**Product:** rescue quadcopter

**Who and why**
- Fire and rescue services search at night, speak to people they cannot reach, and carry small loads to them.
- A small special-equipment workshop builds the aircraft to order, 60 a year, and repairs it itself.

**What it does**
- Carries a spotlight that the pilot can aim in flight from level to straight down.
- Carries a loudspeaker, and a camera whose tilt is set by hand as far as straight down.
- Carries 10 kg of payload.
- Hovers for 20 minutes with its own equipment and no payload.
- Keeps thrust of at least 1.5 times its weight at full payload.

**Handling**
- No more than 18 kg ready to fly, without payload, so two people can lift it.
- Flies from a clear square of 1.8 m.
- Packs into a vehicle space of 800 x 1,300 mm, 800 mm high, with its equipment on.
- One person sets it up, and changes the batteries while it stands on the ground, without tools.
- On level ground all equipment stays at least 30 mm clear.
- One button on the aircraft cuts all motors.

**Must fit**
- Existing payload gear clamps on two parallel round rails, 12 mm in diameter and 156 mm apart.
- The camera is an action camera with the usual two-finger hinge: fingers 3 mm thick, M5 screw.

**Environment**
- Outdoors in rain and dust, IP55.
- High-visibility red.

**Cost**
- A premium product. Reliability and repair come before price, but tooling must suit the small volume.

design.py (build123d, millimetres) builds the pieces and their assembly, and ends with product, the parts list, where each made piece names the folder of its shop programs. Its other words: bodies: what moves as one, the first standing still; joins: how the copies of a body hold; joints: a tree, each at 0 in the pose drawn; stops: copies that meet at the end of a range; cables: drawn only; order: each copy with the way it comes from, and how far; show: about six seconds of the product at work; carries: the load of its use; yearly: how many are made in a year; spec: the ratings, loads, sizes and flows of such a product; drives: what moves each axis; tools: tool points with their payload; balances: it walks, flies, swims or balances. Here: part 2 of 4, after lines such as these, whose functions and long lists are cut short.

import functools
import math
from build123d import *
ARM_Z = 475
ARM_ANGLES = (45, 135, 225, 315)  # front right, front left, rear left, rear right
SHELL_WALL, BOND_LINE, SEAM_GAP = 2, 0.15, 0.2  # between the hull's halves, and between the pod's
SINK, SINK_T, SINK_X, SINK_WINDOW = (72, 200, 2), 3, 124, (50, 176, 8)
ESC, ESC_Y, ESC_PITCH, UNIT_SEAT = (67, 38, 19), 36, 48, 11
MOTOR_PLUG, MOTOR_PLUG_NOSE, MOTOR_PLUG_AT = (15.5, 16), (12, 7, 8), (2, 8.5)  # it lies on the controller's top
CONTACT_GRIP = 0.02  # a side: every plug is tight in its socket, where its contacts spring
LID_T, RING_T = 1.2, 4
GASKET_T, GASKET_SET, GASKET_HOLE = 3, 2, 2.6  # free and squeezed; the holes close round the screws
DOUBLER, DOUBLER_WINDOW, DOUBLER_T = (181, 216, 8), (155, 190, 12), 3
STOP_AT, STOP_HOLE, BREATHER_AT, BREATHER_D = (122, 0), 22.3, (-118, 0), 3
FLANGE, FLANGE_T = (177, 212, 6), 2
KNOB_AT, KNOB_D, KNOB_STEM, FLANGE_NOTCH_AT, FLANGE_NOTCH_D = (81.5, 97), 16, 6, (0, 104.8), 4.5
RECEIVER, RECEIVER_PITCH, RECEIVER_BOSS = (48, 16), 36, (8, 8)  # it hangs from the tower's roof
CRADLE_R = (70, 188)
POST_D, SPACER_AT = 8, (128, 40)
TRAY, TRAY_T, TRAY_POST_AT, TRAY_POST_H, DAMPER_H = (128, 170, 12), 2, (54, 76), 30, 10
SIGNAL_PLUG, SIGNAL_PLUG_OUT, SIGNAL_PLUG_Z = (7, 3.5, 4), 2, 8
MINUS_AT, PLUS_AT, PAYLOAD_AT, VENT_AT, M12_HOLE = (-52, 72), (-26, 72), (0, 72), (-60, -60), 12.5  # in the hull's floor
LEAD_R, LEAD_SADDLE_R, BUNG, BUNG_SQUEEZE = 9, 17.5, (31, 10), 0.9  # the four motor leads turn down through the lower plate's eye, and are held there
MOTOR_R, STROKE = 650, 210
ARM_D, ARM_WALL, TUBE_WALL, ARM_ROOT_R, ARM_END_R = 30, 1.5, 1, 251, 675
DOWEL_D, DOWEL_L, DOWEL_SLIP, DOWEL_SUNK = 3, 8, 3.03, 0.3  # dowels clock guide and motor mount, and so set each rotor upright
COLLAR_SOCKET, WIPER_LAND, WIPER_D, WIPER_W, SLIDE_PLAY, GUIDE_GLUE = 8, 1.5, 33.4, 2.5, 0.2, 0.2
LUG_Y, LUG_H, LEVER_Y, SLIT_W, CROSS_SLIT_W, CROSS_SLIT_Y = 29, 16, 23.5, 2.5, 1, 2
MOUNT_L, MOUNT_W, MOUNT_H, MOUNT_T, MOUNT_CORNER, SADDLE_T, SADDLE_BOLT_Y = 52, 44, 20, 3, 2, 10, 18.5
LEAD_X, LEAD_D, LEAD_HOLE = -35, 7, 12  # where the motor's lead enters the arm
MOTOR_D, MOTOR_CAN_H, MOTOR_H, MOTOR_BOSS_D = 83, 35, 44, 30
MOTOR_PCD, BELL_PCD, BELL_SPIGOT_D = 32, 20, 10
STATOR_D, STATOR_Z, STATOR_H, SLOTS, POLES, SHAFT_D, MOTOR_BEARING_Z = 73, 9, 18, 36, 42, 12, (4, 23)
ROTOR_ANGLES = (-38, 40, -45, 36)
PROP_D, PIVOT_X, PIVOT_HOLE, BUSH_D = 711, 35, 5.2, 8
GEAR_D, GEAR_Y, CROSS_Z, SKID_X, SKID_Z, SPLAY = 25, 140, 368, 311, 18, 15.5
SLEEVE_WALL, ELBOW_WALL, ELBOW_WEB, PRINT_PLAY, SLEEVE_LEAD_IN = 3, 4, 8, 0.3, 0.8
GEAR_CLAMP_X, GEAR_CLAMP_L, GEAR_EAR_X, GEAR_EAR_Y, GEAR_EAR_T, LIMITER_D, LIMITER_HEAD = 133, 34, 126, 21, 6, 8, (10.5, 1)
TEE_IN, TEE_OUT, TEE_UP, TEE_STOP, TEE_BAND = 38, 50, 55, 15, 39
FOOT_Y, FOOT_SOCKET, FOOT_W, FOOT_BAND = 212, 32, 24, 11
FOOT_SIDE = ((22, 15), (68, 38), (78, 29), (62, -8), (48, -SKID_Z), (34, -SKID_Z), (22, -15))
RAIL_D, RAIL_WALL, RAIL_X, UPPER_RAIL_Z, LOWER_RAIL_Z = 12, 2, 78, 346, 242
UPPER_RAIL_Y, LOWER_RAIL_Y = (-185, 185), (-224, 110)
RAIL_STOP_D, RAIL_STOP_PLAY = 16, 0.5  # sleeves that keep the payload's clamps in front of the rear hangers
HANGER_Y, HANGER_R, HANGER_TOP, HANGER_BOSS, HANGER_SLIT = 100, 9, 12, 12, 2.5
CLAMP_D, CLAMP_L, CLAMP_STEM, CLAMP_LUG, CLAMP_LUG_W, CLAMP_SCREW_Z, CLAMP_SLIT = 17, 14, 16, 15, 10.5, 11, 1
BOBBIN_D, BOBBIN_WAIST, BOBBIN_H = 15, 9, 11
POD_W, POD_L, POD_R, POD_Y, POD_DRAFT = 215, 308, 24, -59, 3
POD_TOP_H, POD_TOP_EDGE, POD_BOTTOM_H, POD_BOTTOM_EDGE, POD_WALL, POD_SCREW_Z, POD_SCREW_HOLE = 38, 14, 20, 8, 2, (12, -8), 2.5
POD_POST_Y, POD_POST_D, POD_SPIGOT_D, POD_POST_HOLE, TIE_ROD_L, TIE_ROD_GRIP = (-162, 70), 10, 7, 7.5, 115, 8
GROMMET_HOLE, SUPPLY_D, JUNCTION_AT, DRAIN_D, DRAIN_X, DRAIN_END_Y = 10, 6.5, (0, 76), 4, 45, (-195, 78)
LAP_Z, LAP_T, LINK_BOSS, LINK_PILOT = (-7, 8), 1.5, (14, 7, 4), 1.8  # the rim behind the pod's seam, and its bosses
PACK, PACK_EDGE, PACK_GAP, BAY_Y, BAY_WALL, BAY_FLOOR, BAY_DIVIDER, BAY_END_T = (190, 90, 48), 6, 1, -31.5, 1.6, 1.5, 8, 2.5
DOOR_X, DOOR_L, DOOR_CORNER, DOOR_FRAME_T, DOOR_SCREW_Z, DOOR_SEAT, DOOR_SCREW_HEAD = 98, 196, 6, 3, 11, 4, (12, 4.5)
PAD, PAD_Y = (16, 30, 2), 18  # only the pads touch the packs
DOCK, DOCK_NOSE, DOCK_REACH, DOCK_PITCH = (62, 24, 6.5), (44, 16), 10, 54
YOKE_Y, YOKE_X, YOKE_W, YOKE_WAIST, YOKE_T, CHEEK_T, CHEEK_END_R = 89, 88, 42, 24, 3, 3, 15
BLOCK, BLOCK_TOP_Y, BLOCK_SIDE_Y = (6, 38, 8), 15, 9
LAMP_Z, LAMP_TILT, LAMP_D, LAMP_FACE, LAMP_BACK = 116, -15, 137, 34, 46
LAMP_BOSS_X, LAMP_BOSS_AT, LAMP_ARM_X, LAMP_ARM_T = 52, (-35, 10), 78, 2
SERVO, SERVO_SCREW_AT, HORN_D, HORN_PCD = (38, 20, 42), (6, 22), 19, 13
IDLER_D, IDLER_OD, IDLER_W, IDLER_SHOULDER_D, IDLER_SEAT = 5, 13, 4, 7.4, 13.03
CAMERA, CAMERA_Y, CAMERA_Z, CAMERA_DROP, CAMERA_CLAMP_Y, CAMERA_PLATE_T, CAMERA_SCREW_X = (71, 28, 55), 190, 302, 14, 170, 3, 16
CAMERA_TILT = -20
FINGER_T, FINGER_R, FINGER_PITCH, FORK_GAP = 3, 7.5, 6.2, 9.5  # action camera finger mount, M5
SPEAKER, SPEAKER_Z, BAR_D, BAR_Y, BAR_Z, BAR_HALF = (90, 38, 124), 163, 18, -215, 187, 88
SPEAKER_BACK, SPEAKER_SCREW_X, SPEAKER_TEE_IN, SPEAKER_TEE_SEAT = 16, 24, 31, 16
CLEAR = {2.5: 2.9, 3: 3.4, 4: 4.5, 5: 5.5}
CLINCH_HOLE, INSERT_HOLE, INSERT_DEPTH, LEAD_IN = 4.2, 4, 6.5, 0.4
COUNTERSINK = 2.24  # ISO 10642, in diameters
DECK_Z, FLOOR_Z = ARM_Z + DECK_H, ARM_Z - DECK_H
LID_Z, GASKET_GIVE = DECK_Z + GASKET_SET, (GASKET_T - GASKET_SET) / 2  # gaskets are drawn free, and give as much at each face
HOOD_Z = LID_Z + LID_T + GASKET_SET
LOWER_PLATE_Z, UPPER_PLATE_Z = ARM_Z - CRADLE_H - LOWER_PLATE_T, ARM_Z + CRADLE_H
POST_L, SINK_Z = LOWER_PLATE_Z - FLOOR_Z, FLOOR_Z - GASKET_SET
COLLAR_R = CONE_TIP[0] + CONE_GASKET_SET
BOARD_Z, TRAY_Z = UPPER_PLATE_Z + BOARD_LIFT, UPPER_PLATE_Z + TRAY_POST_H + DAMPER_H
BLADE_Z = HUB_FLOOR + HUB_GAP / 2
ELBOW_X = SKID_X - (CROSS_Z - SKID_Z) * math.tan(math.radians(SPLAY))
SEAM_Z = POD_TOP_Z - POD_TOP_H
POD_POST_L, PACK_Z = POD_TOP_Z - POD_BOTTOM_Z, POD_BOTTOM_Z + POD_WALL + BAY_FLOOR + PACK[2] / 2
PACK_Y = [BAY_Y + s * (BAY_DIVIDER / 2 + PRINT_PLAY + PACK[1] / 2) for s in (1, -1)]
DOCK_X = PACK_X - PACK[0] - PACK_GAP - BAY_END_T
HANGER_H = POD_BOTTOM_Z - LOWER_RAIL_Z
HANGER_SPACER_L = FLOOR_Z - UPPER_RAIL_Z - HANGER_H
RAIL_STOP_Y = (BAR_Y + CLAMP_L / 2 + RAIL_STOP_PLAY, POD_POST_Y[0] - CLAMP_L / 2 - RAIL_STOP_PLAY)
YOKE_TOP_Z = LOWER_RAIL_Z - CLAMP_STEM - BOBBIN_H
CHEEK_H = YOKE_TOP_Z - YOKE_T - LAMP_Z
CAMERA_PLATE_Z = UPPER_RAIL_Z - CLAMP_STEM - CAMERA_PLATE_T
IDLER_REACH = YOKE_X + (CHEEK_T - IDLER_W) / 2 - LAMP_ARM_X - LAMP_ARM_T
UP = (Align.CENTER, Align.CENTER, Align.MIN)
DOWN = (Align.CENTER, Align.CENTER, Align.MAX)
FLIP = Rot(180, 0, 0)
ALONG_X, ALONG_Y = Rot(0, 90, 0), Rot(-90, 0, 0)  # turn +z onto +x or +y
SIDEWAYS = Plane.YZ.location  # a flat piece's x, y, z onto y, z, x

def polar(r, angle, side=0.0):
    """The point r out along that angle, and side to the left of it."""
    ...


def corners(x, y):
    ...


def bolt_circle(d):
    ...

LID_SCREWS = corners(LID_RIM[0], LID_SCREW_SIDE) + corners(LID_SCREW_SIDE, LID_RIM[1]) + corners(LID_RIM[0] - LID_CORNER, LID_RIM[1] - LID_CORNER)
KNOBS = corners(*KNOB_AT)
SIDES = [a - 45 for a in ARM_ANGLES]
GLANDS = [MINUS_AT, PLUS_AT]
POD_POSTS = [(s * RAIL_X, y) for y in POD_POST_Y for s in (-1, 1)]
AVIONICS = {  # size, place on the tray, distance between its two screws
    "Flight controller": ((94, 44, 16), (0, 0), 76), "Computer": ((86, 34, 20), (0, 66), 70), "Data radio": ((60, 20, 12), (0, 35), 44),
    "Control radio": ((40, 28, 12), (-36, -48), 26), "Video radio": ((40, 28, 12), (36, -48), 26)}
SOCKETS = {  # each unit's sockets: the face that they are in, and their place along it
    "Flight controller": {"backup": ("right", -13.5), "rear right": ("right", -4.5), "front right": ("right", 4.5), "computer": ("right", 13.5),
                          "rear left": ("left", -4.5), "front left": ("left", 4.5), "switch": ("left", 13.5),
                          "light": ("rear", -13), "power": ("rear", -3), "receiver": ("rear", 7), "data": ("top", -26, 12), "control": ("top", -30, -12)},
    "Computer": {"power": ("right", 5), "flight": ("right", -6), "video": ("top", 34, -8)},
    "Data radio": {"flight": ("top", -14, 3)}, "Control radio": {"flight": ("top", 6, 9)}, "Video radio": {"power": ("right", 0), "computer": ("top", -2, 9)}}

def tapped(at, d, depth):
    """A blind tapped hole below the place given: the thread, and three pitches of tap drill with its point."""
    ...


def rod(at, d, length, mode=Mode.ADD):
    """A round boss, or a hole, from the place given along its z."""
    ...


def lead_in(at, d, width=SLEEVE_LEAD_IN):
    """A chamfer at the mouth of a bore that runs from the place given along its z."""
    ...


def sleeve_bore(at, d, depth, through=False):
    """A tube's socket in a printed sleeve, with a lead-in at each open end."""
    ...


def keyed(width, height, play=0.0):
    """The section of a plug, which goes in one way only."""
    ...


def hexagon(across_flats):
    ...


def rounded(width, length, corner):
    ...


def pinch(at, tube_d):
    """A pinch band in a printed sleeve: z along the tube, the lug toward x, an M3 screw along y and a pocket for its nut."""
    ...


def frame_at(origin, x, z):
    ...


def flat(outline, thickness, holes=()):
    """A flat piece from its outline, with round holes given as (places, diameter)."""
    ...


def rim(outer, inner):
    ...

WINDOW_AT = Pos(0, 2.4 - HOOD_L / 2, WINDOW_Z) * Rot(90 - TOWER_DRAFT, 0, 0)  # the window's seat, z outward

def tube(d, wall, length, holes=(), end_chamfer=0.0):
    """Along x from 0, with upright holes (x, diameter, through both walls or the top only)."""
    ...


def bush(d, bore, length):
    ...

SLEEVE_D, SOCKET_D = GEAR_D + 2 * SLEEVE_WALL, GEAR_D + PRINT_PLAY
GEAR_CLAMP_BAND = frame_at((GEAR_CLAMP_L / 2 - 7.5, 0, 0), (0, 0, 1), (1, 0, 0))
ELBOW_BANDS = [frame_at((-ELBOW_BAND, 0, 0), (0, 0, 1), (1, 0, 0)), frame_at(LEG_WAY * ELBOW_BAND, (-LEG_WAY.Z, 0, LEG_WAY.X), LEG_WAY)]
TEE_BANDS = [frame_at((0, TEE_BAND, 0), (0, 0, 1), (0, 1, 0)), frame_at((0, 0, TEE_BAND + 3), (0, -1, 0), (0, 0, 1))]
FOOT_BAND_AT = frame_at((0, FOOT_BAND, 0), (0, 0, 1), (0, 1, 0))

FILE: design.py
def make_tee():
    """The skid runs along y, with its end at +y; the leg stands along z."""
    with BuildPart() as tee:
        rod(Pos(0, -TEE_IN, 0) * ALONG_Y, SLEEVE_D + 0.6, TEE_IN + TEE_OUT)
        rod(Location(), SLEEVE_D, TEE_UP)
        sleeve_bore(Pos(0, -TEE_IN, 0) * ALONG_Y, SOCKET_D, TEE_IN + TEE_OUT, through=True)
        sleeve_bore(Pos(0, 0, TEE_UP) * FLIP, SOCKET_D, TEE_UP - TEE_STOP)
        for band in TEE_BANDS:
            pinch(band, GEAR_D)
    return tee.part


def make_foot():
    """An upturned toe on the skid's end, with a recess and a lashing hole in each cheek."""
    with BuildPart() as foot:
        with BuildSketch(Plane.YZ) as side:
            Polygon(*FOOT_SIDE, align=None)
            fillet(side.vertices().filter_by(lambda v: v.X > FOOT_SIDE[0][0]), 3)
        extrude(amount=FOOT_W / 2, both=True)
        rod(ALONG_Y, SLEEVE_D, FOOT_SOCKET + 2)
        for s in (-1, 1):
            with BuildSketch(Plane.YZ.offset(s * FOOT_W / 2)):
                offset(side.sketch_local, -3)
                with Locations((FOOT_SOCKET + 5, 0)):
                    Rectangle(100, 100, align=(Align.MIN, Align.CENTER), mode=Mode.INTERSECT)
            extrude(amount=-s * 8, mode=Mode.SUBTRACT)
        rod(Pos(-FOOT_W / 2, FOOT_SOCKET + 15, 2) * ALONG_X, 6, FOOT_W, Mode.SUBTRACT)
        sleeve_bore(ALONG_Y, SOCKET_D, FOOT_SOCKET)
        pinch(FOOT_BAND_AT, GEAR_D)
    return foot.part


# ---- Rails and pod

UPPER_RAIL_HOLES = [(y - UPPER_RAIL_Y[0], CLEAR[4], True) for y in (-HANGER_Y, HANGER_Y)]
LOWER_RAIL_HOLES = [(y - LOWER_RAIL_Y[0], CLEAR[4], True) for y in POD_POST_Y]


def make_upper_rail():
    return tube(RAIL_D, RAIL_WALL, UPPER_RAIL_Y[1] - UPPER_RAIL_Y[0], UPPER_RAIL_HOLES)


def make_lower_rail():
    return tube(RAIL_D, RAIL_WALL, LOWER_RAIL_Y[1] - LOWER_RAIL_Y[0], LOWER_RAIL_HOLES)


def make_rail_stop():
    """Bonded on a lower rail, where it leaves no room for a payload's clamp"""
    return bush(RAIL_STOP_D, RAIL_D + GUIDE_GLUE, RAIL_STOP_Y[1] - RAIL_STOP_Y[0])


def hanger_outline():
    with BuildSketch() as outline:
        side = [(HANGER_TOP / 2, -HANGER_BOSS), (HANGER_R, 2 - HANGER_R), (HANGER_R, HANGER_R - 2), (HANGER_TOP / 2, HANGER_H)]
        Polygon(*side, *[(-x, y) for x, y in reversed(side)], align=None)
    return outline.sketch


def make_rail_hanger():
    """A slit eye, which the screw or rod through the rail draws shut; the rail runs along z"""
    with BuildPart() as hanger:
        with BuildSketch():
            add(hanger_outline())
            Circle(RAIL_D / 2, mode=Mode.SUBTRACT)
        extrude(amount=CLAMP_L / 2, both=True)
        chamfer([e for face in hanger.faces().filter_by(Axis.Z) for e in face.inner_wires().edges()], LEAD_IN)
        Box(HANGER_R, HANGER_SLIT, CLAMP_L, align=(Align.MIN, Align.CENTER, Align.CENTER), mode=Mode.SUBTRACT)
        rod(Pos(0, -HANGER_BOSS, 0) * ALONG_Y, CLEAR[4], HANGER_BOSS + HANGER_H, Mode.SUBTRACT)
    return hanger.part


def make_hanger_spacer():
    return bush(HANGER_TOP, CLEAR[4], HANGER_SPACER_L)


def rail_clamp_outline():
    with BuildSketch() as outline:
        Circle(CLAMP_D / 2)
        with Locations((0, -CLAMP_STEM)):
            Rectangle(CLAMP_LUG_W, CLAMP_STEM + CLAMP_LUG, align=(Align.CENTER, Align.MIN))
        fillet(outline.vertices().filter_by(lambda v: 1 < abs(v.Y) < CLAMP_D / 2), 3.5)
    return outline.sketch


def make_rail_clamp():
    """The rail runs along z; the pinch screw is at +y, and the tapped stem at -y."""
    with BuildPart() as clamp:
        with BuildSketch():
            add(rail_clamp_outline())
            Circle(RAIL_D / 2, mode=Mode.SUBTRACT)
        extrude(amount=CLAMP_L / 2, both=True)
        chamfer([e for face in clamp.faces().filter_by(Axis.Z) for e in face.inner_wires().edges()], LEAD_IN)
        Box(CLAMP_SLIT, CLAMP_LUG, CLAMP_L, align=(Align.CENTER, Align.MIN, Align.CENTER), mode=Mode.SUBTRACT)
        screw = Pos(0, CLAMP_SCREW_Z, 0) * ALONG_X
        rod(screw, CLEAR[3], CLAMP_D, Mode.SUBTRACT)
        rod(screw * FLIP, 3, CLAMP_D, Mode.SUBTRACT)
        rod(ALONG_Y * FLIP, 4, CLAMP_STEM, Mode.SUBTRACT)
    return clamp.part


BOBBIN_RIM = 3


def make_bobbin():
    """The waisted foot between a rail clamp and its load."""
    with BuildPart() as bobbin:
        Cylinder(BOBBIN_WAIST / 2, BOBBIN_H, align=UP)
        Cylinder(BOBBIN_D / 2, BOBBIN_RIM, align=UP)
        with Locations((0, 0, BOBBIN_RIM)):
            Cone(BOBBIN_D / 2, BOBBIN_WAIST / 2, BOBBIN_RIM, align=UP)
        rod(Location(), CLEAR[4], BOBBIN_H, Mode.SUBTRACT)
    return bobbin.part


def pod_skin(height, edge, inset=0.0):
    """Half of the pod, dome up, from its seam."""
    with BuildPart() as skin:
        with BuildSketch():
            RectangleRounded(POD_W - 2 * inset, POD_L - 2 * inset, POD_R - inset)
        extrude(amount=height - inset, taper=POD_DRAFT)
        fillet(skin.faces().sort_by(Axis.Z)[-1].edges(), edge - inset)
    return skin.part


def pod_screw(end, z):
    """Where a link screw enters the pod's leaning end wall, z above or below the seam."""
    return Rot(0, 0, 90 - 90 * end) * Pos(0, POD_L / 2 - abs(z) * math.tan(math.radians(POD_DRAFT)), z) * Rot(math.copysign(POD_DRAFT, z) - 90, 0, 0)


POD_TOP_HOLES = [(at, POD_POST_HOLE) for at in POD_POSTS] + [(at, GROMMET_HOLE) for at in (*GLANDS, PAYLOAD_AT)]
POD_BOTTOM_HOLES = ([(at, POD_POST_HOLE) for at in POD_POSTS] + [(JUNCTION_AT, M12_HOLE)]
                    + [((s * DRAIN_X, y), DRAIN_D) for s in (-1, 1) for y in (*DRAIN_END_Y, *PACK_Y)])
BAY = Pos(0, BAY_Y - POD_Y, PACK_Z - SEAM_Z)  # the middle of the packs, from the middle of the pod's seam
ROOMS = [Pos(0, y - BAY_Y, 0) for y in PACK_Y]


def doorway(side=1, play=0.0):
    """The door's notch in the pod, seen from above."""
    return Pos(side * (DOOR_X + 10), BAY_Y - POD_Y) * rounded(20, DOOR_L - 2 * play, DOOR_CORNER)


def pod_half(height, edge, holes, screw_z, door_side):
    with BuildPart() as half:
        add(pod_skin(height, edge))
        add(pod_skin(height, edge, POD_WALL), mode=Mode.SUBTRACT)
        extrude(doorway(door_side), height, mode=Mode.SUBTRACT)
        for (x, y), d in holes:
            rod(Pos(x, y - POD_Y, height) * FLIP, d, 2 * POD_WALL, Mode.SUBTRACT)
        for end in (-1, 1):
            rod(pod_screw(end, screw_z) * Pos(0, 0, -2 * POD_WALL), POD_SCREW_HOLE, 3 * POD_WALL, Mode.SUBTRACT)
    return half.part


def make_pod_top():
    return pod_half(POD_TOP_H, POD_TOP_EDGE, POD_TOP_HOLES, POD_SCREW_Z[0], 1)


def make_pod_bottom():
    return pod_half(POD_BOTTOM_H, POD_BOTTOM_EDGE, POD_BOTTOM_HOLES, -POD_SCREW_Z[1] - SEAM_GAP, -1)  # this half lies upside down


def pod_whole(inset):
    """Both halves as one solid, inset from the outside."""
    with BuildPart() as whole:
        add(pod_skin(POD_TOP_H, POD_TOP_EDGE, inset))
        extrude(rounded(POD_W - 2 * inset, POD_L - 2 * inset, POD_R - inset), -SEAM_GAP)
        add(Pos(0, 0, -SEAM_GAP) * FLIP * pod_skin(POD_BOTTOM_H, POD_BOTTOM_EDGE, inset))
    return whole.part


def make_battery_bay():
    """A cage for the two packs, bedded in elastic adhesive, with the door's frame and a rim that laps behind the pod's seam"""
    inset, room_w, room_h = POD_WALL + PRINT_PLAY, PACK[1] + 2 * PRINT_PLAY, PACK[2] + PRINT_PLAY
    length = BAY_DIVIDER + 2 * (room_w + BAY_WALL)
    with BuildPart() as lining:
        with Locations((0, 0, LAP_Z[0])):
            Box(POD_W, POD_L, LAP_Z[1] - LAP_Z[0], align=UP)
        add(pod_whole(inset + LAP_T), mode=Mode.SUBTRACT)
        with Locations((0, BAY.position.Y - length / 2, LAP_Z[0])):  # ties the rim to the cage
            Box(POD_W, BAY_WALL, LAP_Z[1] - LAP_Z[0], align=(Align.CENTER, Align.MIN, Align.MIN))
        with Locations(BAY * Pos(DOOR_X - DOOR_FRAME_T, 0, 0)):
            Box(POD_W, DOOR_L + 2 * DOOR_FRAME_T, 2 * PACK[2], align=(Align.MIN, Align.CENTER, Align.CENTER))
        add(pod_whole(inset), mode=Mode.INTERSECT)
    with BuildPart() as bosses:
        with Locations(*[(0, s * (POD_L / 2 - POD_WALL), sum(POD_SCREW_Z) / 2) for s in (-1, 1)]):
            Box(LINK_BOSS[0], 2 * LINK_BOSS[1], POD_SCREW_Z[0] - POD_SCREW_Z[1] + 2 * LINK_BOSS[2])
        add(pod_whole(POD_WALL), mode=Mode.INTERSECT)
    with BuildPart() as bay:
        with Locations(BAY * Pos(DOCK_X, 0, -PACK[2] / 2 - BAY_FLOOR)):
            Box(DOOR_X - DOCK_X, length, BAY_FLOOR + room_h + BAY_WALL, align=(Align.MIN, Align.CENTER, Align.MIN))
        add([lining.part, bosses.part])
        extrude(doorway(), PACK[2], both=True, mode=Mode.SUBTRACT)
        extrude(BAY * Plane.XZ.location * rounded(PACK[0] - 24, PACK[2] - 14, 8), length / 2, both=True, mode=Mode.SUBTRACT)
        for room in ROOMS:
            section = BAY * room * Pos(0, 0, PRINT_PLAY / 2) * SIDEWAYS
            extrude(section * Pos(0, 0, DOCK_X + BAY_END_T) * rounded(room_w, room_h, PACK_EDGE), POD_W, mode=Mode.SUBTRACT)
            extrude(section * Pos(0, 0, DOOR_X - 0.5) * rounded(room_w, room_h, PACK_EDGE), 0.5, taper=-45, mode=Mode.SUBTRACT)
            extrude(BAY * room * rounded(PACK[0] - 20, PACK[1] - 20, 10), PACK[2], both=True, mode=Mode.SUBTRACT)
            with Locations(BAY * room * Pos(DOCK_X, 0, -DOCK_NOSE[1] / 2 - PRINT_PLAY)):  # the dock drops in from above
                Box(30, DOCK_NOSE[0] + 2 * PRINT_PLAY, PACK[2], align=(Align.MIN, Align.CENTER, Align.MIN), mode=Mode.SUBTRACT)
            for s in (-1, 1):
                screw = BAY * room * Pos(DOCK_X + BAY_END_T, s * DOCK_PITCH / 2, 0) * ALONG_X * FLIP
                rod(screw, CLEAR[3], BAY_END_T, Mode.SUBTRACT)
                lead_in(screw, CLEAR[3], (COUNTERSINK * 3 - CLEAR[3]) / 2)
        for s in (-1, 1):
            rod(BAY * Pos(DOOR_X, 0, s * DOOR_SCREW_Z) * ALONG_X * FLIP, INSERT_HOLE, INSERT_DEPTH, Mode.SUBTRACT)
            for z in POD_SCREW_Z:
                rod(pod_screw(s, z) * FLIP, LINK_PILOT, 12, Mode.SUBTRACT)
    return bay.part


def make_battery_door():
    """It fills the pod's notch, and two pads in it press the packs onto their docks"""
    with BuildPart() as door:
        extrude(doorway(play=PRINT_PLAY), PACK[2], both=True)
        add(pod_whole(0), mode=Mode.INTERSECT)
        for s in (-1, 1):
            screw = BAY * Pos(DOOR_X, 0, s * DOOR_SCREW_Z) * ALONG_X
            rod(screw, CLEAR[3], DOOR_SEAT, Mode.SUBTRACT)
            rod(screw * Pos(0, 0, DOOR_SEAT), DOOR_SCREW_HEAD[0] + 2, 10, Mode.SUBTRACT)
            extrude(BAY * Pos(DOOR_X, s * PAD_Y, 0) * SIDEWAYS * rounded(PAD[0] + 2, PAD[1] + 2, PAD[2]), GASKET_SET - PACK_GAP, mode=Mode.SUBTRACT)
    return door.part


def make_pack_pad():
    return flat(rounded(*PAD), GASKET_T)


def make_pod_post():
    """A sleeve on a tie rod; its spigots pass through the pod's walls, so the rod clamps metal only"""
    with BuildPart() as piece:
        add(bush(POD_SPIGOT_D, CLEAR[4], POD_POST_L))
        add(Pos(0, 0, POD_WALL) * ring(POD_POST_D, CLEAR[4], POD_POST_L - 2 * POD_WALL))
    return piece.part


# ---- Spotlight yoke, camera and speaker fittings

YOKE_BLOCK_X = YOKE_X - BLOCK[0] / 2


def make_yoke_plate():
    with BuildSketch() as outline:
        with BuildLine():
            for s in (-1, 1):
                x, y, end = s * (RAIL_X - 8), s * YOKE_W / 2, s * (YOKE_X + CHEEK_T)
                ThreePointArc((x, y), (0, s * YOKE_WAIST / 2), (-x, y))
                Polyline((x, y), (end, y), (end, -y), (x, -y))
        make_face()
    return flat(outline.sketch, YOKE_T, [([(-RAIL_X, 0), (RAIL_X, 0)], CLEAR[4]), (corners(YOKE_BLOCK_X, BLOCK_TOP_Y), CLEAR[3])])


def make_yoke_block():
    with BuildPart() as block:
        Box(*BLOCK)
        for s in (-1, 1):
            rod(Pos(0, s * BLOCK_TOP_Y, -BLOCK[2] / 2), 3, BLOCK[2], Mode.SUBTRACT)
            rod(Pos(-BLOCK[0] / 2, s * BLOCK_SIDE_Y, 0) * ALONG_X, 3, BLOCK[0], Mode.SUBTRACT)
    return block.part


CHEEK_SCREWS = [(s * BLOCK_SIDE_Y, CHEEK_H - BLOCK[2] / 2) for s in (-1, 1)]
SERVO_SCREWS = [(s * SERVO_SCREW_AT[0], SERVO_SCREW_AT[1]) for s in (-1, 1)]
HORN_SCREWS = bolt_circle(HORN_PCD)
LAMP_BOSSES = [(LAMP_BOSS_AT[0], s * LAMP_BOSS_AT[1]) for s in (-1, 1)]


def cheek_outline():
    """A side of the yoke, about the tilt axis."""
    with BuildSketch() as outline:
        Circle(CHEEK_END_R)
        Polygon((-CHEEK_END_R, 0), (CHEEK_END_R, 0), (YOKE_W / 2, CHEEK_H), (-YOKE_W / 2, CHEEK_H), align=None)
        fillet(outline.vertices().group_by(Axis.Y)[-1], 2)
        with Locations((0, CHEEK_H / 2 + 8)):
            RectangleRounded(18, CHEEK_H / 2 + 4, 5, mode=Mode.SUBTRACT)
    return outline.sketch


def make_servo_cheek():
    return flat(cheek_outline(), CHEEK_T, [(CHEEK_SCREWS + SERVO_SCREWS, CLEAR[3]), ([(0, 0)], HORN_D + 1)])


def make_idler_cheek():
    return flat(cheek_outline(), CHEEK_T, [(CHEEK_SCREWS, CLEAR[3]), ([(0, 0)], IDLER_SEAT)])


def make_lamp_arm():
    with BuildSketch() as outline:
        Circle(11)
        Polygon((0, 11), (LAMP_BOSS_AT[0] - 7, LAMP_BOSS_AT[1] + 7), (LAMP_BOSS_AT[0] - 7, -LAMP_BOSS_AT[1] - 7), (0, -11), align=None)
        fillet(outline.vertices().group_by(Axis.X)[0], 6)
    return flat(outline.sketch, LAMP_ARM_T, [([(0, 0)], CLEAR[3]), (HORN_SCREWS, CLEAR[2.5]), (LAMP_BOSSES, CLEAR[4])])


def make_lamp_standoff():
    return bush(POST_D, CLEAR[4], LAMP_ARM_X - LAMP_BOSS_X)


IDLER_THREAD, IDLER_JOURNAL = 5, (IDLER_D - 0.02, IDLER_W + 0.5)


def make_idler_pin():
    with BuildPart() as pin:
        rod(Location(), IDLER_SHOULDER_D, IDLER_REACH)
        rod(Pos(0, 0, IDLER_REACH), *IDLER_JOURNAL)
        chamfer(pin.edges().sort_by(Axis.Z)[-1], LEAD_IN)
        tapped(FLIP, 3, IDLER_THREAD)
    return pin.part


CAMERA_SCREWS = [(s * CAMERA_SCREW_X, CAMERA_Y - CAMERA_CLAMP_Y) for s in (-1, 1)]


def make_camera_plate():
    """A truss between the upper rails, with a tongue for the camera."""
    reach = CAMERA_Y - CAMERA_CLAMP_Y
    with BuildSketch() as outline:
        end, tongue = RAIL_X + 7, CAMERA_SCREW_X + 6
        Polygon((end, -6), (end, 6), (tongue, 17), (tongue, reach + 11), (-tongue, reach + 11), (-tongue, 17), (-end, 6), (-end, -6), (0, -22), align=None)
        for s in (-1, 1):
            Polygon(*[(s * x, y) for x, y in ((24, -11), (68, -2.5), (68, 2.5), (24, 10))][::s], align=None, mode=Mode.SUBTRACT)
        fillet(outline.vertices(), 2)
    return flat(outline.sketch, CAMERA_PLATE_T, [([(-RAIL_X, 0), (RAIL_X, 0)], CLEAR[4]), (CAMERA_SCREWS, CLEAR[3]), ([(0, 0)], 14)])


MOUNT_BASE_T, FORK_HALF, FORK_NUT_X = 4, FORK_GAP / 2 + FINGER_T, 9


def make_camera_fork():
    """Three prongs about the camera's hinge, with the thumb screw's nut bonded in a boss."""
    rise, middle = CAMERA_PLATE_Z - CAMERA_Z, FINGER_PITCH - FINGER_T - PRINT_PLAY
    prongs = []
    for x, thickness in ((-FORK_HALF, FINGER_T), (-middle / 2, middle), (FORK_GAP / 2, FINGER_T)):
        with BuildPart() as prong:
            with BuildSketch(Plane.YZ.offset(x)):
                Circle(FINGER_R)
                Rectangle(2 * FINGER_R, rise, align=(Align.CENTER, Align.MIN))
            extrude(amount=thickness)
            chamfer([e for face in prong.faces().filter_by(Axis.X) if abs(face.center().X) < FORK_HALF - 1 for e in face.edges() if e.center().Z < rise - 1], 0.5)
        prongs.append(prong.part)
    with BuildPart() as fork:
        with BuildSketch(Plane.XY.offset(rise)):
            RectangleRounded(2 * CAMERA_SCREW_X + 10, 20, 4)
        extrude(amount=-MOUNT_BASE_T)
        add(prongs)
        rod(Pos(FORK_HALF, 0, 0) * ALONG_X, 13, 5)
        rod(Pos(-20, 0, 0) * ALONG_X, 5 + PRINT_PLAY, 40, Mode.SUBTRACT)
        extrude(Pos(FORK_NUT_X, 0, 0) * ALONG_X * hexagon(8 + PRINT_PLAY), 5, mode=Mode.SUBTRACT)
        for x, _ in CAMERA_SCREWS:
            rod(Pos(x, 0, rise) * FLIP, CLEAR[3], MOUNT_BASE_T, Mode.SUBTRACT)
    return fork.part


BAR_SLEEVE_D = BAR_D + 2 * SLEEVE_WALL
SPEAKER_TEE_BAND = frame_at((10 - SPEAKER_TEE_IN, 0, 0), (0, 0, 1), (1, 0, 0))
SPEAKER_BAND = frame_at((0, 0, 0), (0, 1, 0), (1, 0, 0))


def make_speaker_bar():
    return tube(BAR_D, TUBE_WALL, 2 * BAR_HALF)


def make_speaker_tee():
    """The bar comes from -x; the screw in its stem goes in through the sleeve."""
    with BuildPart() as tee:
        rod(Pos(-SPEAKER_TEE_IN, 0, 0) * ALONG_X, BAR_SLEEVE_D, SPEAKER_TEE_IN + BAR_HALF - RAIL_X)
        rod(Location(), BAR_D, YOKE_TOP_Z - BAR_Z)
        sleeve_bore(Pos(-SPEAKER_TEE_IN, 0, 0) * ALONG_X, BAR_D + PRINT_PLAY, SPEAKER_TEE_IN + BAR_HALF - RAIL_X, through=True)
        rod(Location(), CLEAR[4], YOKE_TOP_Z - BAR_Z, Mode.SUBTRACT)
        rod(Pos(0, 0, SPEAKER_TEE_SEAT) * FLIP, 8, 2 * SPEAKER_TEE_SEAT, Mode.SUBTRACT)
        pinch(SPEAKER_TEE_BAND, BAR_D)
    return tee.part


SPEAKER_SCREWS = [(s * SPEAKER_SCREW_X, SPEAKER_Z - BAR_Z + 4) for s in (-1, 1)]


def make_speaker_bracket():
    """A sleeve on the bar, with a plate on the speaker's back"""
    with BuildPart() as bracket:
        rod(Pos(-15, 0, 0) * ALONG_X, BAR_SLEEVE_D, 30)
        with BuildSketch(Plane.XZ.offset(SPEAKER_BACK)):
            with Locations((0, -9)):
                RectangleRounded(2 * SPEAKER_SCREW_X + 14, 38, 6)
            with Locations(*SPEAKER_SCREWS):
                Circle(CLEAR[4] / 2, mode=Mode.SUBTRACT)
        extrude(amount=-3)
        with Locations((0, -SPEAKER_BACK, 0)):
            Box(30, SPEAKER_BACK, 16, align=(Align.CENTER, Align.MIN, Align.CENTER))
        sleeve_bore(Pos(-15, 0, 0) * ALONG_X, BAR_D + PRINT_PLAY, 30, through=True)
        pinch(SPEAKER_BAND, BAR_D)
    return bracket.part


# ---- Standard parts

CAP_HEAD = {2.5: (4.5, 2.5, 2), 3: (5.5, 3, 2.5), 4: (7, 4, 3)}  # diameter, height, key
BUTTON_HEAD = {3: (5.7, 1.65, 2), 4: (7.6, 2.2, 2.5), 5: (9.5, 2.75, 3)}
NUT = {3: (5.5, 2.4, 4), 4: (7, 3.2, 5), 5: (8, 4.7, 6.2)}  # across flats, height, height with a nylon insert


@functools.cache
def cap_screw(d, length):
    head, high, key = CAP_HEAD[d]
    with BuildPart() as screw:
        rod(Location(), head, high)
        rod(FLIP, d, length)
        extrude(Pos(0, 0, high) * hexagon(key), -high / 2, mode=Mode.SUBTRACT)
    return screw.part


@functools.cache
def countersunk_screw(d, length, key):
    with BuildPart() as screw:
        rod(FLIP, d, length)
        Cone(d / 2, COUNTERSINK * d / 2, (COUNTERSINK - 1) * d / 2, align=DOWN)
        extrude(hexagon(key), -0.4 * d, mode=Mode.SUBTRACT)
    return screw.part


def button_screw(d, length):
    head, high, key = BUTTON_HEAD[d]
    with BuildPart() as screw:
        with BuildSketch(Plane.XZ):
            with BuildLine():
                side = Polyline((0.3 * head, high), (0, high), (0, -length), (d / 2, -length), (d / 2, 0), (head / 2, 0))
                RadiusArc(side @ 1, side @ 0, -0.6 * head)
            make_face()
        revolve(axis=Axis.Z)
        extrude(Pos(0, 0, high) * hexagon(key), -0.6 * high, mode=Mode.SUBTRACT)
    return screw.part


def make_link_screw():
    with BuildPart() as screw:
        rod(Location(), 4.2, 1.8)
        fillet(screw.edges().sort_by(Axis.Z)[-1], 1)
        rod(FLIP, 2.2, 6.5)
        with Locations((0, 0, 1.8)):
            for angle in (0, 90):
                Box(2.2, 0.5, 1.6, rotation=(0, 0, angle), mode=Mode.SUBTRACT)
    return screw.part


@functools.cache
def nut(d, across_flats, high, with_insert=0):
    with BuildPart() as piece:
        extrude(hexagon(across_flats), high)
        if with_insert:
            rod(Location(), across_flats - 0.4, with_insert)
        rod(Location(), d, high + with_insert, Mode.SUBTRACT)
    return piece.part


@functools.cache
def ring(d, bore, high):
    with BuildPart() as piece:
        rod(Location(), d, high)
        rod(Location(), bore, high, Mode.SUBTRACT)
    return piece.part


@functools.cache
def o_ring(bore, cord):
    with BuildPart() as piece:
        Torus((bore + cord) / 2, cord / 2)
    return piece.part


def make_insert():
    with BuildPart() as piece:
        rod(FLIP, INSERT_HOLE, RING_T)
        rod(FLIP, 3, RING_T, Mode.SUBTRACT)
    return piece.part


def make_clinch_nut():
    with BuildPart() as piece:
        rod(Location(), 6.3, 1.5)
        rod(FLIP, CLINCH_HOLE, 0.9)
        Cylinder(1.5, 4, mode=Mode.SUBTRACT)
    return piece.part


@functools.cache
def grommet(hole, bore, wall):
    """In a hole through a wall that lies below z = 0: a flange above, a tight neck, and a barb below."""
    with BuildPart() as piece:
        rod(Location(), hole + 4, 1.5)
        rod(FLIP, hole + 0.7, wall)
        with Locations((0, 0, -wall)):
            Cone(hole / 2, hole / 2 + 1, 1.5, align=DOWN)
        rod(Pos(0, 0, 2) * FLIP, bore, wall + 4, Mode.SUBTRACT)
    return piece.part


def make_dowel():
    with BuildPart() as dowel:
        rod(Location(), DOWEL_D, DOWEL_L)
        chamfer(dowel.edges().filter_by(GeomType.CIRCLE), 0.3)
    return dowel.part


def make_tie_rod():
    """Stainless; four of them carry pod, lower rails and payload from the upper rails, and are not undone in service."""
    with BuildPart() as studding:
        rod(FLIP, 4, TIE_ROD_L)
    return studding.part


def make_limiter():
    """Bonded in the gear clamp's pad, it takes the screw's force to the post."""
    with BuildPart() as limiter:
        rod(Location(), *LIMITER_HEAD)
        rod(FLIP, LIMITER_D, GEAR_EAR_T)
        Cylinder(CLEAR[4] / 2, 2 * GEAR_EAR_T, mode=Mode.SUBTRACT)
    return limiter.part


def make_gland():
    with BuildPart() as gland:
        rod(Pos(0, 0, -8), 12, 14)
        extrude(hexagon(15), 3.5)
        rod(Pos(0, 0, 5.5), 16.7, 11.5)
        with Locations((0, 0, 17)):
            Cone(16.7 / 2, 6, 5, align=UP)
        Cylinder(SUPPLY_D / 2, 50, mode=Mode.SUBTRACT)
    return gland.part


def make_lead_bung():
    return flat(Circle(BUNG[0] / 2 + BUNG_SQUEEZE), BUNG[1], [(bolt_circle(2 * LEAD_R), LEAD_D)])


def panel_part(d, high, thread_d, thread_l, bore=0, depth=0):
    """A round head on a panel, with a threaded neck through it."""
    with BuildPart() as piece:
        rod(Location(), d, high)
        chamfer(piece.edges().sort_by(Axis.Z)[-1], 1)
        rod(FLIP, thread_d, thread_l)
        if bore:
            rod(Pos(0, 0, high) * FLIP, bore, depth, Mode.SUBTRACT)
    return piece.part


# ---- Bought units

MOTOR_BASE_T, MOTOR_TOWER_D, MOTOR_TOWER_H, MOTOR_BEARING = 4.5, 30, 29, (24, 12, 6)


def make_motor_base():
    """With its bearing tower and cooling windows."""
    with BuildPart() as base:
        rod(Location(), MOTOR_D - 1, MOTOR_BASE_T)
        chamfer(base.edges().sort_by(Axis.Z)[0], 2)
        with BuildSketch():
            with PolarLocations(30, 6, 30):
                RectangleRounded(12, 20, 4)
            with PolarLocations(MOTOR_D / 2 - 0.5, 6):  # ribbed patches round the rim
                with GridLocations(1, 3.2, 1, 7):
                    Rectangle(5, 1.4)
        extrude(amount=MOTOR_BASE_T, mode=Mode.SUBTRACT)
        rod(Location(), MOTOR_PCD + 8, 6.5)
        rod(Location(), MOTOR_TOWER_D, MOTOR_TOWER_H)
        rod(Location(), MOTOR_BEARING[0] - 3, MOTOR_TOWER_H, Mode.SUBTRACT)
        rod(Location(), MOTOR_BEARING[0], MOTOR_BEARING_Z[0] + MOTOR_BEARING[2], Mode.SUBTRACT)
        rod(Pos(0, 0, MOTOR_BEARING_Z[1]), MOTOR_BEARING[0], MOTOR_BEARING[2], Mode.SUBTRACT)
        for x, y in bolt_circle(MOTOR_PCD):
            rod(Pos(x, y, 0), 4, 6.5, Mode.SUBTRACT)
    return base.part


def make_motor_stator():
    """Laminated teeth with their coils, on a spoked hub"""
    yoke_r = STATOR_D / 2 - 10
    with BuildPart() as stator:
        with BuildSketch(Plane.XY.offset(STATOR_Z)):
            Circle(yoke_r)
            with PolarLocations(19.5, 6):
                Circle(3, mode=Mode.SUBTRACT)
            with PolarLocations(STATOR_D / 2 - 5.5, SLOTS):
                Rectangle(11, 2.4)
            Circle(MOTOR_TOWER_D / 2, mode=Mode.SUBTRACT)
        extrude(amount=STATOR_H)
        with Locations((0, 0, STATOR_Z + STATOR_H / 2)):
            with PolarLocations(yoke_r + 4.75, SLOTS):
                Box(8.5, 4.4, STATOR_H + 4)
    return stator.part


def make_motor_rotor():
    """The bell with its magnets, shaft and end cap."""
    r, bore_r = MOTOR_D / 2, STATOR_D / 2 + 2.8
    with BuildPart() as rotor:
        with BuildSketch(Plane.XZ):
            Polygon((0, 1), (7.5, 1), (7.5, MOTOR_BEARING_Z[0]), (SHAFT_D / 2, MOTOR_BEARING_Z[0]), (SHAFT_D / 2, MOTOR_TOWER_H), (7.5, MOTOR_TOWER_H), (7.5, 32),
                    (bore_r - 2, 31), (bore_r, 29), (bore_r, 5.5), (r, 5.5), (r, 27), (r - 0.7, 27.5), (r, 28), (r, 31), (r - 2.5, MOTOR_CAN_H - 1.5),
                    (MOTOR_BOSS_D / 2, MOTOR_CAN_H), (MOTOR_BOSS_D / 2, MOTOR_H), (BELL_SPIGOT_D / 2 - 0.02, MOTOR_H),
                    (BELL_SPIGOT_D / 2 - 0.02, MOTOR_H + 3), (0, MOTOR_H + 3), align=None)
        revolve(axis=Axis.Z)
        with Locations((0, 0, STATOR_Z + STATOR_H / 2)):
            with PolarLocations(bore_r - 1, POLES):
                Box(2.6, 4.4, STATOR_H)
        with BuildSketch(Plane.XY.offset(MOTOR_CAN_H - 2.2)):  # spokes in the cover, and nicks round its edge
            with PolarLocations((r + MOTOR_BOSS_D / 2) / 2, 6):
                with GridLocations(1, 5, 1, 2):
                    Rectangle(r - MOTOR_BOSS_D / 2 - 6, 1.5)
            with PolarLocations(r - 1, 6, 30):
                with GridLocations(1, 3.2, 1, 7):
                    Rectangle(6, 1.4)
        extrude(amount=3, mode=Mode.SUBTRACT)
        for x, y in bolt_circle(BELL_PCD):
            rod(Pos(x, y, MOTOR_H) * FLIP, 3, 9, Mode.SUBTRACT)
    return rotor.part

def unit(size, pitch, aerial=0):
    """A cased electronic unit with two tapped holes underneath, and a whip aerial if it has one."""
    with BuildPart() as case:
        extrude(rounded(size[0], size[1], 3), size[2])
        chamfer(case.faces().sort_by(Axis.Z)[-1].edges(), 0.8)
        for s in (-1, 1):
            rod(Pos(s * pitch / 2, 0, 0), 3, 7, Mode.SUBTRACT)
        if aerial:
            rod(Pos(0, -4, size[2]), 8, 14)
            rod(Pos(0, -4, size[2]), 5, aerial)
    return case.part


def power_unit(size, pitch):
    """A potted unit that is screwed down from above, through two counterbored holes."""
    with BuildPart() as case:
        add(unit(size, pitch))
        for s in (-1, 1):
            rod(Pos(s * pitch / 2, 0, 0), CLEAR[3], size[2], Mode.SUBTRACT)
            rod(Pos(s * pitch / 2, 0, UNIT_SEAT), 6.5, size[2], Mode.SUBTRACT)
    return case.part


MOTOR_SOCKET = Pos(0, MOTOR_PLUG_AT[0], ESC[2] + MOTOR_PLUG_AT[1]) * ALONG_Y


def make_motor_controller():
    """Its base lies on the heat sink, with paste between; the motor's socket stands on top."""
    with BuildPart() as case:
        add(power_unit(ESC, ESC_PITCH))
        with Locations((0, MOTOR_PLUG_AT[0], ESC[2])):
            Box(18, 14, 2 * MOTOR_PLUG_AT[1], align=(Align.CENTER, Align.MAX, Align.MIN))
        extrude(MOTOR_SOCKET * keyed(*MOTOR_PLUG_NOSE[:2]), -MOTOR_PLUG_NOSE[2], mode=Mode.SUBTRACT)
    return case.part


def make_motor_plug():
    with BuildPart() as plug:
        rod(Location(), *MOTOR_PLUG)
        chamfer(plug.edges().sort_by(Axis.Z)[-1], 2)
        extrude(keyed(*MOTOR_PLUG_NOSE[:2], CONTACT_GRIP), -MOTOR_PLUG_NOSE[2])
    return plug.part


def socket_place(name, face, along, across=0):
    """A socket's mouth on one of the avionics, z outward."""
    w, l, h = AVIONICS[name][0]
    return {"right": Pos(w / 2, along, SIGNAL_PLUG_Z) * SIDEWAYS, "left": Pos(-w / 2, along, SIGNAL_PLUG_Z) * Rot(0, 0, 180) * SIDEWAYS,
            "rear": Pos(along, -l / 2, SIGNAL_PLUG_Z) * Rot(90, 0, 0), "top": Pos(along, across, h)}[face]


def avionics(name, aerial=0):
    size, _, pitch = AVIONICS[name]
    with BuildPart() as case:
        add(unit(size, pitch, aerial))
        for socket in SOCKETS[name].values():
            extrude(socket_place(name, *socket) * keyed(*SIGNAL_PLUG[:2]), -SIGNAL_PLUG[2], mode=Mode.SUBTRACT)
    return case.part


def make_signal_plug():
    with BuildPart() as plug:
        extrude(Pos(0, 0, -SIGNAL_PLUG[2]) * keyed(*SIGNAL_PLUG[:2], CONTACT_GRIP), SIGNAL_PLUG[2] + SIGNAL_PLUG_OUT)
    return plug.part


def make_flight_controller():
    """The carrier, with the sensor cube on top."""
    with BuildPart() as case:
        add(avionics("Flight controller"))
        extrude(Pos(0, 0, AVIONICS["Flight controller"][0][2]) * rounded(38, 38, 3), 15)
    return case.part


def make_receiver():
    """Its two screws set the compass's heading."""
    with BuildPart() as puck:
        rod(FLIP, *RECEIVER)
        fillet(puck.edges().sort_by(Axis.Z)[-1], 2)
        for s in (-1, 1):
            rod(Pos(s * RECEIVER_PITCH / 2, 0, 0) * FLIP, CLEAR[3], RECEIVER[1], Mode.SUBTRACT)
    return puck.part


STATUS_LIGHT, STATUS_LIGHT_AT = (26, 20, 8), WINDOW_AT * Pos(0, 0, -3) * FLIP


def make_status_light():
    """Bonded behind the window."""
    return flat(rounded(*STATUS_LIGHT[:2], 1), STATUS_LIGHT[2])


def make_damper():
    with BuildPart() as damper:
        rod(Location(), 10, DAMPER_H)
        rod(FLIP, 3, 6)
        rod(Pos(0, 0, DAMPER_H) * FLIP, 3, 5, Mode.SUBTRACT)
    return damper.part


def make_stop_button():
    with BuildPart() as button:
        rod(Location(), 33, 15)
        fillet(button.edges().sort_by(Axis.Z)[-1], 3)
    return button.part


def make_dock():
    """Its base lies behind the bay's end wall, and its nose, along +z, enters the pack."""
    with BuildPart() as dock:
        extrude(keyed(*DOCK_NOSE), BAY_END_T + PACK_GAP + DOCK_REACH)
        chamfer(dock.faces().sort_by(Axis.Z)[-1].edges(), 1.5)
        extrude(rounded(*DOCK[:2], 3), -DOCK[2])
        for s in (-1, 1):
            rod(Pos(s * DOCK_PITCH / 2, 0, 0) * FLIP, 3, DOCK[2], Mode.SUBTRACT)
    return dock.part


def make_door_screw():
    """Its ring is folded flat."""
    with BuildPart() as screw:
        rod(Location(), *DOOR_SCREW_HEAD)
        rod(FLIP, 3, 2 * DOOR_SEAT)
        add(Pos(0, 0, DOOR_SCREW_HEAD[1] - 1.5) * ring(DOOR_SCREW_HEAD[0] - 3, DOOR_SCREW_HEAD[0] - 4, 1.5), mode=Mode.SUBTRACT)
    return screw.part


def make_payload_plug():
    with BuildPart() as plug:
        rod(Location(), 14.5, 24)
        chamfer(plug.edges().sort_by(Axis.Z)[-1], 3)
        rod(FLIP, 9 + 2 * CONTACT_GRIP, 8)
    return plug.part


def make_pack():
    """From its outer end, which has a grip, along -z to its socket."""
    with BuildPart() as pack:
        extrude(rounded(*PACK[1:], PACK_EDGE), -PACK[0])
        chamfer(pack.faces().filter_by(Axis.Z).edges(), 1.5)
        extrude(Pos(0, 0, -PACK[0]) * keyed(*DOCK_NOSE, PRINT_PLAY), DOCK_REACH, mode=Mode.SUBTRACT)
        extrude(rounded(36, 36, 4), -10, mode=Mode.SUBTRACT)
        Box(36, 6, 3, align=DOWN)
    return pack.part


def make_star_knob():
    with BuildPart() as knob:
        with BuildSketch(Plane.XY.offset(KNOB_STEM)) as star:
            Circle(KNOB_D / 2)
            with PolarLocations(KNOB_D / 2 + 1.5, 4, 45):
                Circle(4, mode=Mode.SUBTRACT)
            fillet(star.vertices(), 1.2)
        extrude(amount=5)
        chamfer(knob.faces().sort_by(Axis.Z)[-1].edges(), 0.6)
        rod(Location(), 8, KNOB_STEM)
        rod(FLIP, 3, 8)
    return knob.part


def make_lever():
    with BuildPart() as lever:
        with BuildSketch(Plane.XZ) as handle:
            Polygon((0, 11), (4, 11), (9, 17), (25, 17), (25, 24), (6, 25), (0, 18), align=None)
            fillet(handle.vertices().filter_by(lambda v: v.X > 5), 2)
        extrude(amount=3.5, both=True)
        rod(Location(), 9, 18)
        rod(FLIP, 4, LUG_H)
    return lever.part


LENS_D, LENS_T, REFLECTOR_D, REFLECTOR_T, LAMP_SCREW_PCD = 106, 4, 102, 10, 122


def make_lamp_housing():
    """Shining along +z from the tilt axis, which is x; +y is up."""
    rim_z = LAMP_FACE - LENS_T
    with BuildPart() as fins:
        with GridLocations(9, 1, 12, 1):
            Box(2.5, LAMP_D, LAMP_BACK, align=DOWN)
        with BuildSketch(Plane.XZ) as dome:
            Polygon((0, 0), (0, -LAMP_BACK), (54, -LAMP_BACK), (60, 0), align=None)
            fillet(dome.vertices().group_by(Axis.Y)[0].sort_by(Axis.X)[-1], 18)
        revolve(axis=Axis.Z, mode=Mode.INTERSECT)
    with BuildPart() as housing:
        with BuildSketch(Plane.XZ):
            Polygon((0, -30), (36, -30), (48, -8), (60, -2), (64, rim_z - 8), (LAMP_D / 2, rim_z - 7), (LAMP_D / 2, LAMP_FACE - 1), (LAMP_D / 2 - 1, LAMP_FACE),
                    (LENS_D / 2, LAMP_FACE), (LENS_D / 2, rim_z), (REFLECTOR_D / 2, rim_z), (REFLECTOR_D / 2, rim_z - REFLECTOR_T), (0, rim_z - REFLECTOR_T), align=None)
        revolve(axis=Axis.Z)
        add(fins.part)
        for s in (-1, 1):
            with Locations((s * (LAMP_BOSS_X - 7), 0, LAMP_BOSS_AT[0])):
                Box(14, 2 * LAMP_BOSS_AT[1] + 16, 14)
            for back, up in LAMP_BOSSES:
                rod(Pos(s * LAMP_BOSS_X, up, back) * Rot(0, -90 * s, 0), 4, 10, Mode.SUBTRACT)
            with Locations((0, s * (LAMP_D / 2 - 1), rim_z)):
                Box(18, 7, 12, align=DOWN)
        rod(Pos(0, 24, -LAMP_BACK), 12, 24)
    return housing.part


def make_reflector():
    with BuildPart() as reflector:
        rod(Location(), REFLECTOR_D, REFLECTOR_T)
        cups = [(0, 0)] + [polar(r, a + turn) for r, turn in ((19.5, 0), (33.8, 30), (39, 0)) for a in range(0, 360, 60)]
        with Locations(*[(x, y, REFLECTOR_T) for x, y in cups]):
            Cone(3, 9.4, REFLECTOR_T - 2, align=DOWN, mode=Mode.SUBTRACT)
    return reflector.part


def make_lens():
    with BuildPart() as lens:
        rod(Location(), LENS_D, LENS_T)
        chamfer(lens.edges().sort_by(Axis.Z)[-1], 0.5)
    return lens.part


def make_servo():
    """Its output face is x = 0, about the tilt axis."""
    with BuildPart() as case:
        with Locations((0, 0, SERVO[2] / 2 - SERVO[1] / 2)):
            Box(*SERVO, align=(Align.MIN, Align.CENTER, Align.CENTER))
        fillet(case.edges().filter_by(Axis.X), 1.5)
        for x in (10, 30):  # the seams of its three shells
            extrude(Pos(x, 0, SERVO[2] / 2 - SERVO[1] / 2) * SIDEWAYS * rim((SERVO[1] + 2, SERVO[2] + 2, 1), (SERVO[1] - 0.8, SERVO[2] - 0.8, 1.5)), 0.6, mode=Mode.SUBTRACT)
        for y, z in SERVO_SCREWS:
            rod(Pos(0, y, z) * ALONG_X, 3, 7, Mode.SUBTRACT)
        rod(ALONG_X, 10, 8, Mode.SUBTRACT)
    return case.part


def make_servo_horn():
    reach = YOKE_X + CHEEK_T - LAMP_ARM_X - LAMP_ARM_T
    with BuildPart() as horn:
        rod(ALONG_X, HORN_D, 6)
        rod(ALONG_X, 9.9, reach + 8)
        for y, z in HORN_SCREWS:
            rod(Pos(0, y, z) * ALONG_X, 2.5, 5, Mode.SUBTRACT)
    return horn.part


CAMERA_BODY_AT = Pos(0, -4, -CAMERA_DROP - CAMERA[2] / 2)


def make_camera():
    """It hangs upside down from its hinge, and looks along +y."""
    with BuildPart() as camera:
        with Locations(CAMERA_BODY_AT):
            Box(*CAMERA)
        fillet(camera.edges().filter_by(Axis.Y), 7)
        fillet(camera.faces().filter_by(Axis.Y).edges(), 2)
        lens = CAMERA_BODY_AT * Pos(19, CAMERA[1] / 2, -11) * ALONG_Y
        extrude(lens * rounded(30, 30, 6), 6)
        rod(lens * Pos(0, 0, 5.2), 18, 1, Mode.SUBTRACT)
        for s in (-1, 1):
            with BuildSketch(Plane.YZ.offset(s * FINGER_PITCH / 2)):
                Circle(FINGER_R)
                Rectangle(2 * FINGER_R, CAMERA_DROP, align=(Align.CENTER, Align.MAX))
                Circle(2.6, mode=Mode.SUBTRACT)
            extrude(amount=FINGER_T / 2, both=True)
    return camera.part


def make_thumb_screw():
    with BuildPart() as screw:
        rod(Location(), 10, 30)
        rod(FLIP, 5, 22)
        extrude(Pos(0, 0, 30) * rounded(20, 11, 4), 10)
    return screw.part


SPEAKER_BUTTON_AT, SPEAKER_FLAP = Pos(-33, 48, SPEAKER[1]), (19, 6, 12)
SPEAKER_FLAP_AT = Pos(-1, SPEAKER[2] / 2 - SPEAKER_FLAP[1] / 2, SPEAKER[1])


def make_speaker_flap():
    """It covers the speaker's ports."""
    with BuildPart() as flap:
        Box(*SPEAKER_FLAP, align=DOWN)
        chamfer(flap.edges().filter_by(Axis.X).group_by(Axis.Z)[-1].sort_by(Axis.Y)[-1], 2)
    return flap.part


def make_speaker():
    """Its grille faces +z, and +y is up."""
    w, t, h = SPEAKER
    with BuildPart() as case:
        with BuildSketch() as front:
            with BuildLine():
                for s in (-1, 1):
                    x, y = s * w / 2, s * (h / 2 - 6)
                    ThreePointArc((x, y), (0, s * h / 2), (-x, y))
                    Line((x, y), (x, -y))
            make_face()
            fillet(front.vertices(), 4)
        extrude(amount=t)
        fillet(case.faces().filter_by(Axis.Z).edges(), 3)
        with BuildSketch(Plane.XY.offset(t)):
            for r, count in ((3, 6), (6, 12), (9.5, 18), (13, 24), (22, 36), (26, 40), (30, 44), (34, 48)):
                with PolarLocations(r, count):
                    Circle(0.9)
        extrude(amount=-4, mode=Mode.SUBTRACT)
        with BuildSketch(Plane.XY.offset(t)):  # the seams above and below the grille
            for s in (-1, 1):
                SlotArc(Edge.make_three_point_arc((-40, s * 37), (0, s * 42), (40, s * 37)), 1)
        extrude(amount=-0.6, mode=Mode.SUBTRACT)
        add(SPEAKER_BUTTON_AT * Pos(0, 0, -0.8) * ring(10, 7.5, 0.8), mode=Mode.SUBTRACT)
        with Locations(SPEAKER_FLAP_AT):
            Box(*SPEAKER_FLAP, align=DOWN, mode=Mode.SUBTRACT)
        with Locations(*[(s * (w / 2 + 14), y, t / 2) for s in (-1, 1) for y in (-18, 0, 18)]):  # finger scallops
            Cylinder(16, t, mode=Mode.SUBTRACT)
        for x in (-22, 14):
            rod(Pos(x, h / 2 - 4, t / 2) * ALONG_Y, 11, 11)
        for x, y in SPEAKER_SCREWS:
            rod(Pos(x, y + BAR_Z - SPEAKER_Z, 0), 4, 8, Mode.SUBTRACT)
    return case.part


# ---- Where the copies stand

def on(z, points, turn=Location()):
    return [Pos(x, y, z) * turn for x, y in points]


def each(frames, *places):
    return [frame * at for frame in frames for at in places]


ARMS = [Pos(0, 0, ARM_Z) * Rot(0, 0, a) for a in ARM_ANGLES]
MOUNTS = each(ARMS, Pos(MOTOR_R, 0, 0))
MOTORS = each(MOUNTS, Pos(0, 0, MOUNT_H))
ROTORS = [Pos(motor.position) * Rot(0, 0, a) for motor, a in zip(MOTORS, ROTOR_ANGLES)]
HUBS = each(ROTORS, Pos(0, 0, MOTOR_H))
PIVOTS = each(HUBS, Pos(PIVOT_X, 0, 0), Rot(0, 0, 180) * Pos(PIVOT_X, 0, 0))
BLADES = each(PIVOTS, Pos(0, 0, BLADE_Z))
COLLARS = each(ARMS, frame_at((COLLAR_R, 0, 0), (0, 1, 0), (1, 0, 0)))
BACK_UP, BACK_DOWN = frame_at((0, 0, 0), (0, 1, 0), (1, 0, 0)), frame_at((0, 0, 0), (0, -1, 0), (1, 0, 0))
RIGHT_LEFT = [Location(), Rot(0, 0, 180)]
GEAR_CORNERS = [(1, 1), (-1, 1), (-1, -1), (1, -1)]
GEAR_CLAMPS = [Pos(i * GEAR_CLAMP_X, j * GEAR_Y, CROSS_Z) * RIGHT_LEFT[i < 0] for i, j in GEAR_CORNERS]
ELBOWS = [Pos(i * ELBOW_X, j * GEAR_Y, CROSS_Z) * RIGHT_LEFT[i < 0] for i, j in GEAR_CORNERS]
TEES = [Pos(i * SKID_X, j * GEAR_Y, SKID_Z) * Rot(0, -i * SPLAY, 0) * RIGHT_LEFT[j < 0] for i, j in GEAR_CORNERS]
FEET = [Pos(i * SKID_X, j * FOOT_Y, SKID_Z) * RIGHT_LEFT[j < 0] for i, j in GEAR_CORNERS]
GEAR_BANDS = each(GEAR_CLAMPS, GEAR_CLAMP_BAND) + each(ELBOWS, *ELBOW_BANDS) + each(TEES, *TEE_BANDS) + each(FEET, FOOT_BAND_AT)
SPEAKER_TEES = [Pos(s * RAIL_X, BAR_Y, BAR_Z) * RIGHT_LEFT[s < 0] for s in (-1, 1)]
BAR_BANDS = each(SPEAKER_TEES, SPEAKER_TEE_BAND) + [Pos(0, BAR_Y, BAR_Z) * SPEAKER_BAND]
PINCHES = [(at, GEAR_D) for at in GEAR_BANDS] + [(at, BAR_D) for at in BAR_BANDS]
CLAMP_ROWS = [(y, UPPER_RAIL_Z) for y in (*POD_POST_Y, CAMERA_CLAMP_Y)] + [(y, LOWER_RAIL_Z) for y in (YOKE_Y, BAR_Y)]
RAIL_CLAMPS = [Pos(s * RAIL_X, y, z) * RIGHT_LEFT[s < 0] * Rot(90, 0, 0) for y, z in CLAMP_ROWS for s in (-1, 1)]
POD = Pos(0, POD_Y, SEAM_Z)
YOKE, LAMP_PIVOT = Pos(0, YOKE_Y, YOKE_TOP_Z - YOKE_T), Pos(0, YOKE_Y, LAMP_Z)
LAMP = LAMP_PIVOT * Rot(LAMP_TILT, 0, 0)
LAMP_AXIS = LAMP * frame_at((0, 0, 0), (-1, 0, 0), (0, 1, 0))
CAMERA_AT = Pos(0, CAMERA_Y, CAMERA_Z)
CAMERA_AIMED = CAMERA_AT * Rot(CAMERA_TILT, 0, 0)
SPEAKER_AT = Pos(0, BAR_Y - SPEAKER_BACK, SPEAKER_Z) * Rot(90, 0, 0)
TRAY_TOP, LID_TOP, FLOOR_TOP = TRAY_Z + TRAY_T, LID_Z + LID_T, FLOOR_Z + SHELL_WALL
SHELL_AT = Pos(0, 0, ARM_Z) * Rot(0, 0, 45)
SINKS = [Pos(s * SINK_X, 0, SINK_Z) * RIGHT_LEFT[s < 0] for s in (1, -1)]
CONTROLLERS = each(SINKS, *[Pos(0, s * ESC_Y, 0) * Rot(0, 0, 90) for s in (1, -1)])
JACKS = {(name, use): Pos(*AVIONICS[name][1], TRAY_TOP) * socket_place(name, *socket) for name, sockets in SOCKETS.items() for use, socket in sockets.items()}
DOCKS = [Pos(DOCK_X, y, PACK_Z) * SIDEWAYS for y in PACK_Y]
DOOR_SCREWS = [(BAY_Y, PACK_Z + s * DOOR_SCREW_Z) for s in (-1, 1)]


def facing(s, x, points=((0, 0),)):
    """Places at s * x, given as (y, z), with their z pointing that way along x."""
    return [Pos(s * x, y, z) * Rot(0, 90 * s, 0) for y, z in points]


def both_sides(x, points):
    return facing(1, x, points) + facing(-1, x, points)


AT = {
    "Upper shell": [SHELL_AT],
    "Lower shell": [Pos(0, 0, ARM_Z) * Rot(0, 180, 0) * Rot(0, 0, 45)],
    "Seam band": [Pos(0, 0, ARM_Z) * Rot(0, 0, a) for a in SIDES],
    "Nut ring": [Pos(0, 0, DECK_Z - SHELL_WALL - RING_T)],
    "Lid insert": on(DECK_Z - SHELL_WALL - RING_T, LID_SCREWS, FLIP),
    "Knob nut": on(LID_Z, KNOBS, FLIP),
    "Lid doubler": [Pos(0, 0, LID_Z - DOUBLER_T)],
    "Lid gasket": [Pos(0, 0, DECK_Z - GASKET_GIVE)],
    "Lid": [Pos(0, 0, LID_Z)],
    "Lid screw": on(LID_TOP, LID_SCREWS),
    "Housing gasket": [Pos(0, 0, LID_TOP - GASKET_GIVE)],
    "Housing": [Pos(0, 0, HOOD_Z)],
    "Window": [Pos(0, 0, HOOD_Z) * WINDOW_AT],
    "Star knob": on(HOOD_Z + FLANGE_T, KNOBS),
    "Breather patch": on(LID_Z, [BREATHER_AT], FLIP),
    "Stop switch": on(LID_TOP, [STOP_AT]),
    "Stop button": on(LID_TOP + 4, [STOP_AT]),
    "Stop switch nut": on(LID_Z, [STOP_AT], FLIP),
    "Lower plate": [Pos(0, 0, LOWER_PLATE_Z)],
    "Upper plate": [Pos(0, 0, UPPER_PLATE_Z)],
    "Lower cradle": each(ARMS, *[Pos(r, 0, 0) * BACK_DOWN for r in CRADLE_R]),
    "Upper cradle": each(ARMS, *[Pos(r, 0, 0) * BACK_UP for r in CRADLE_R]),
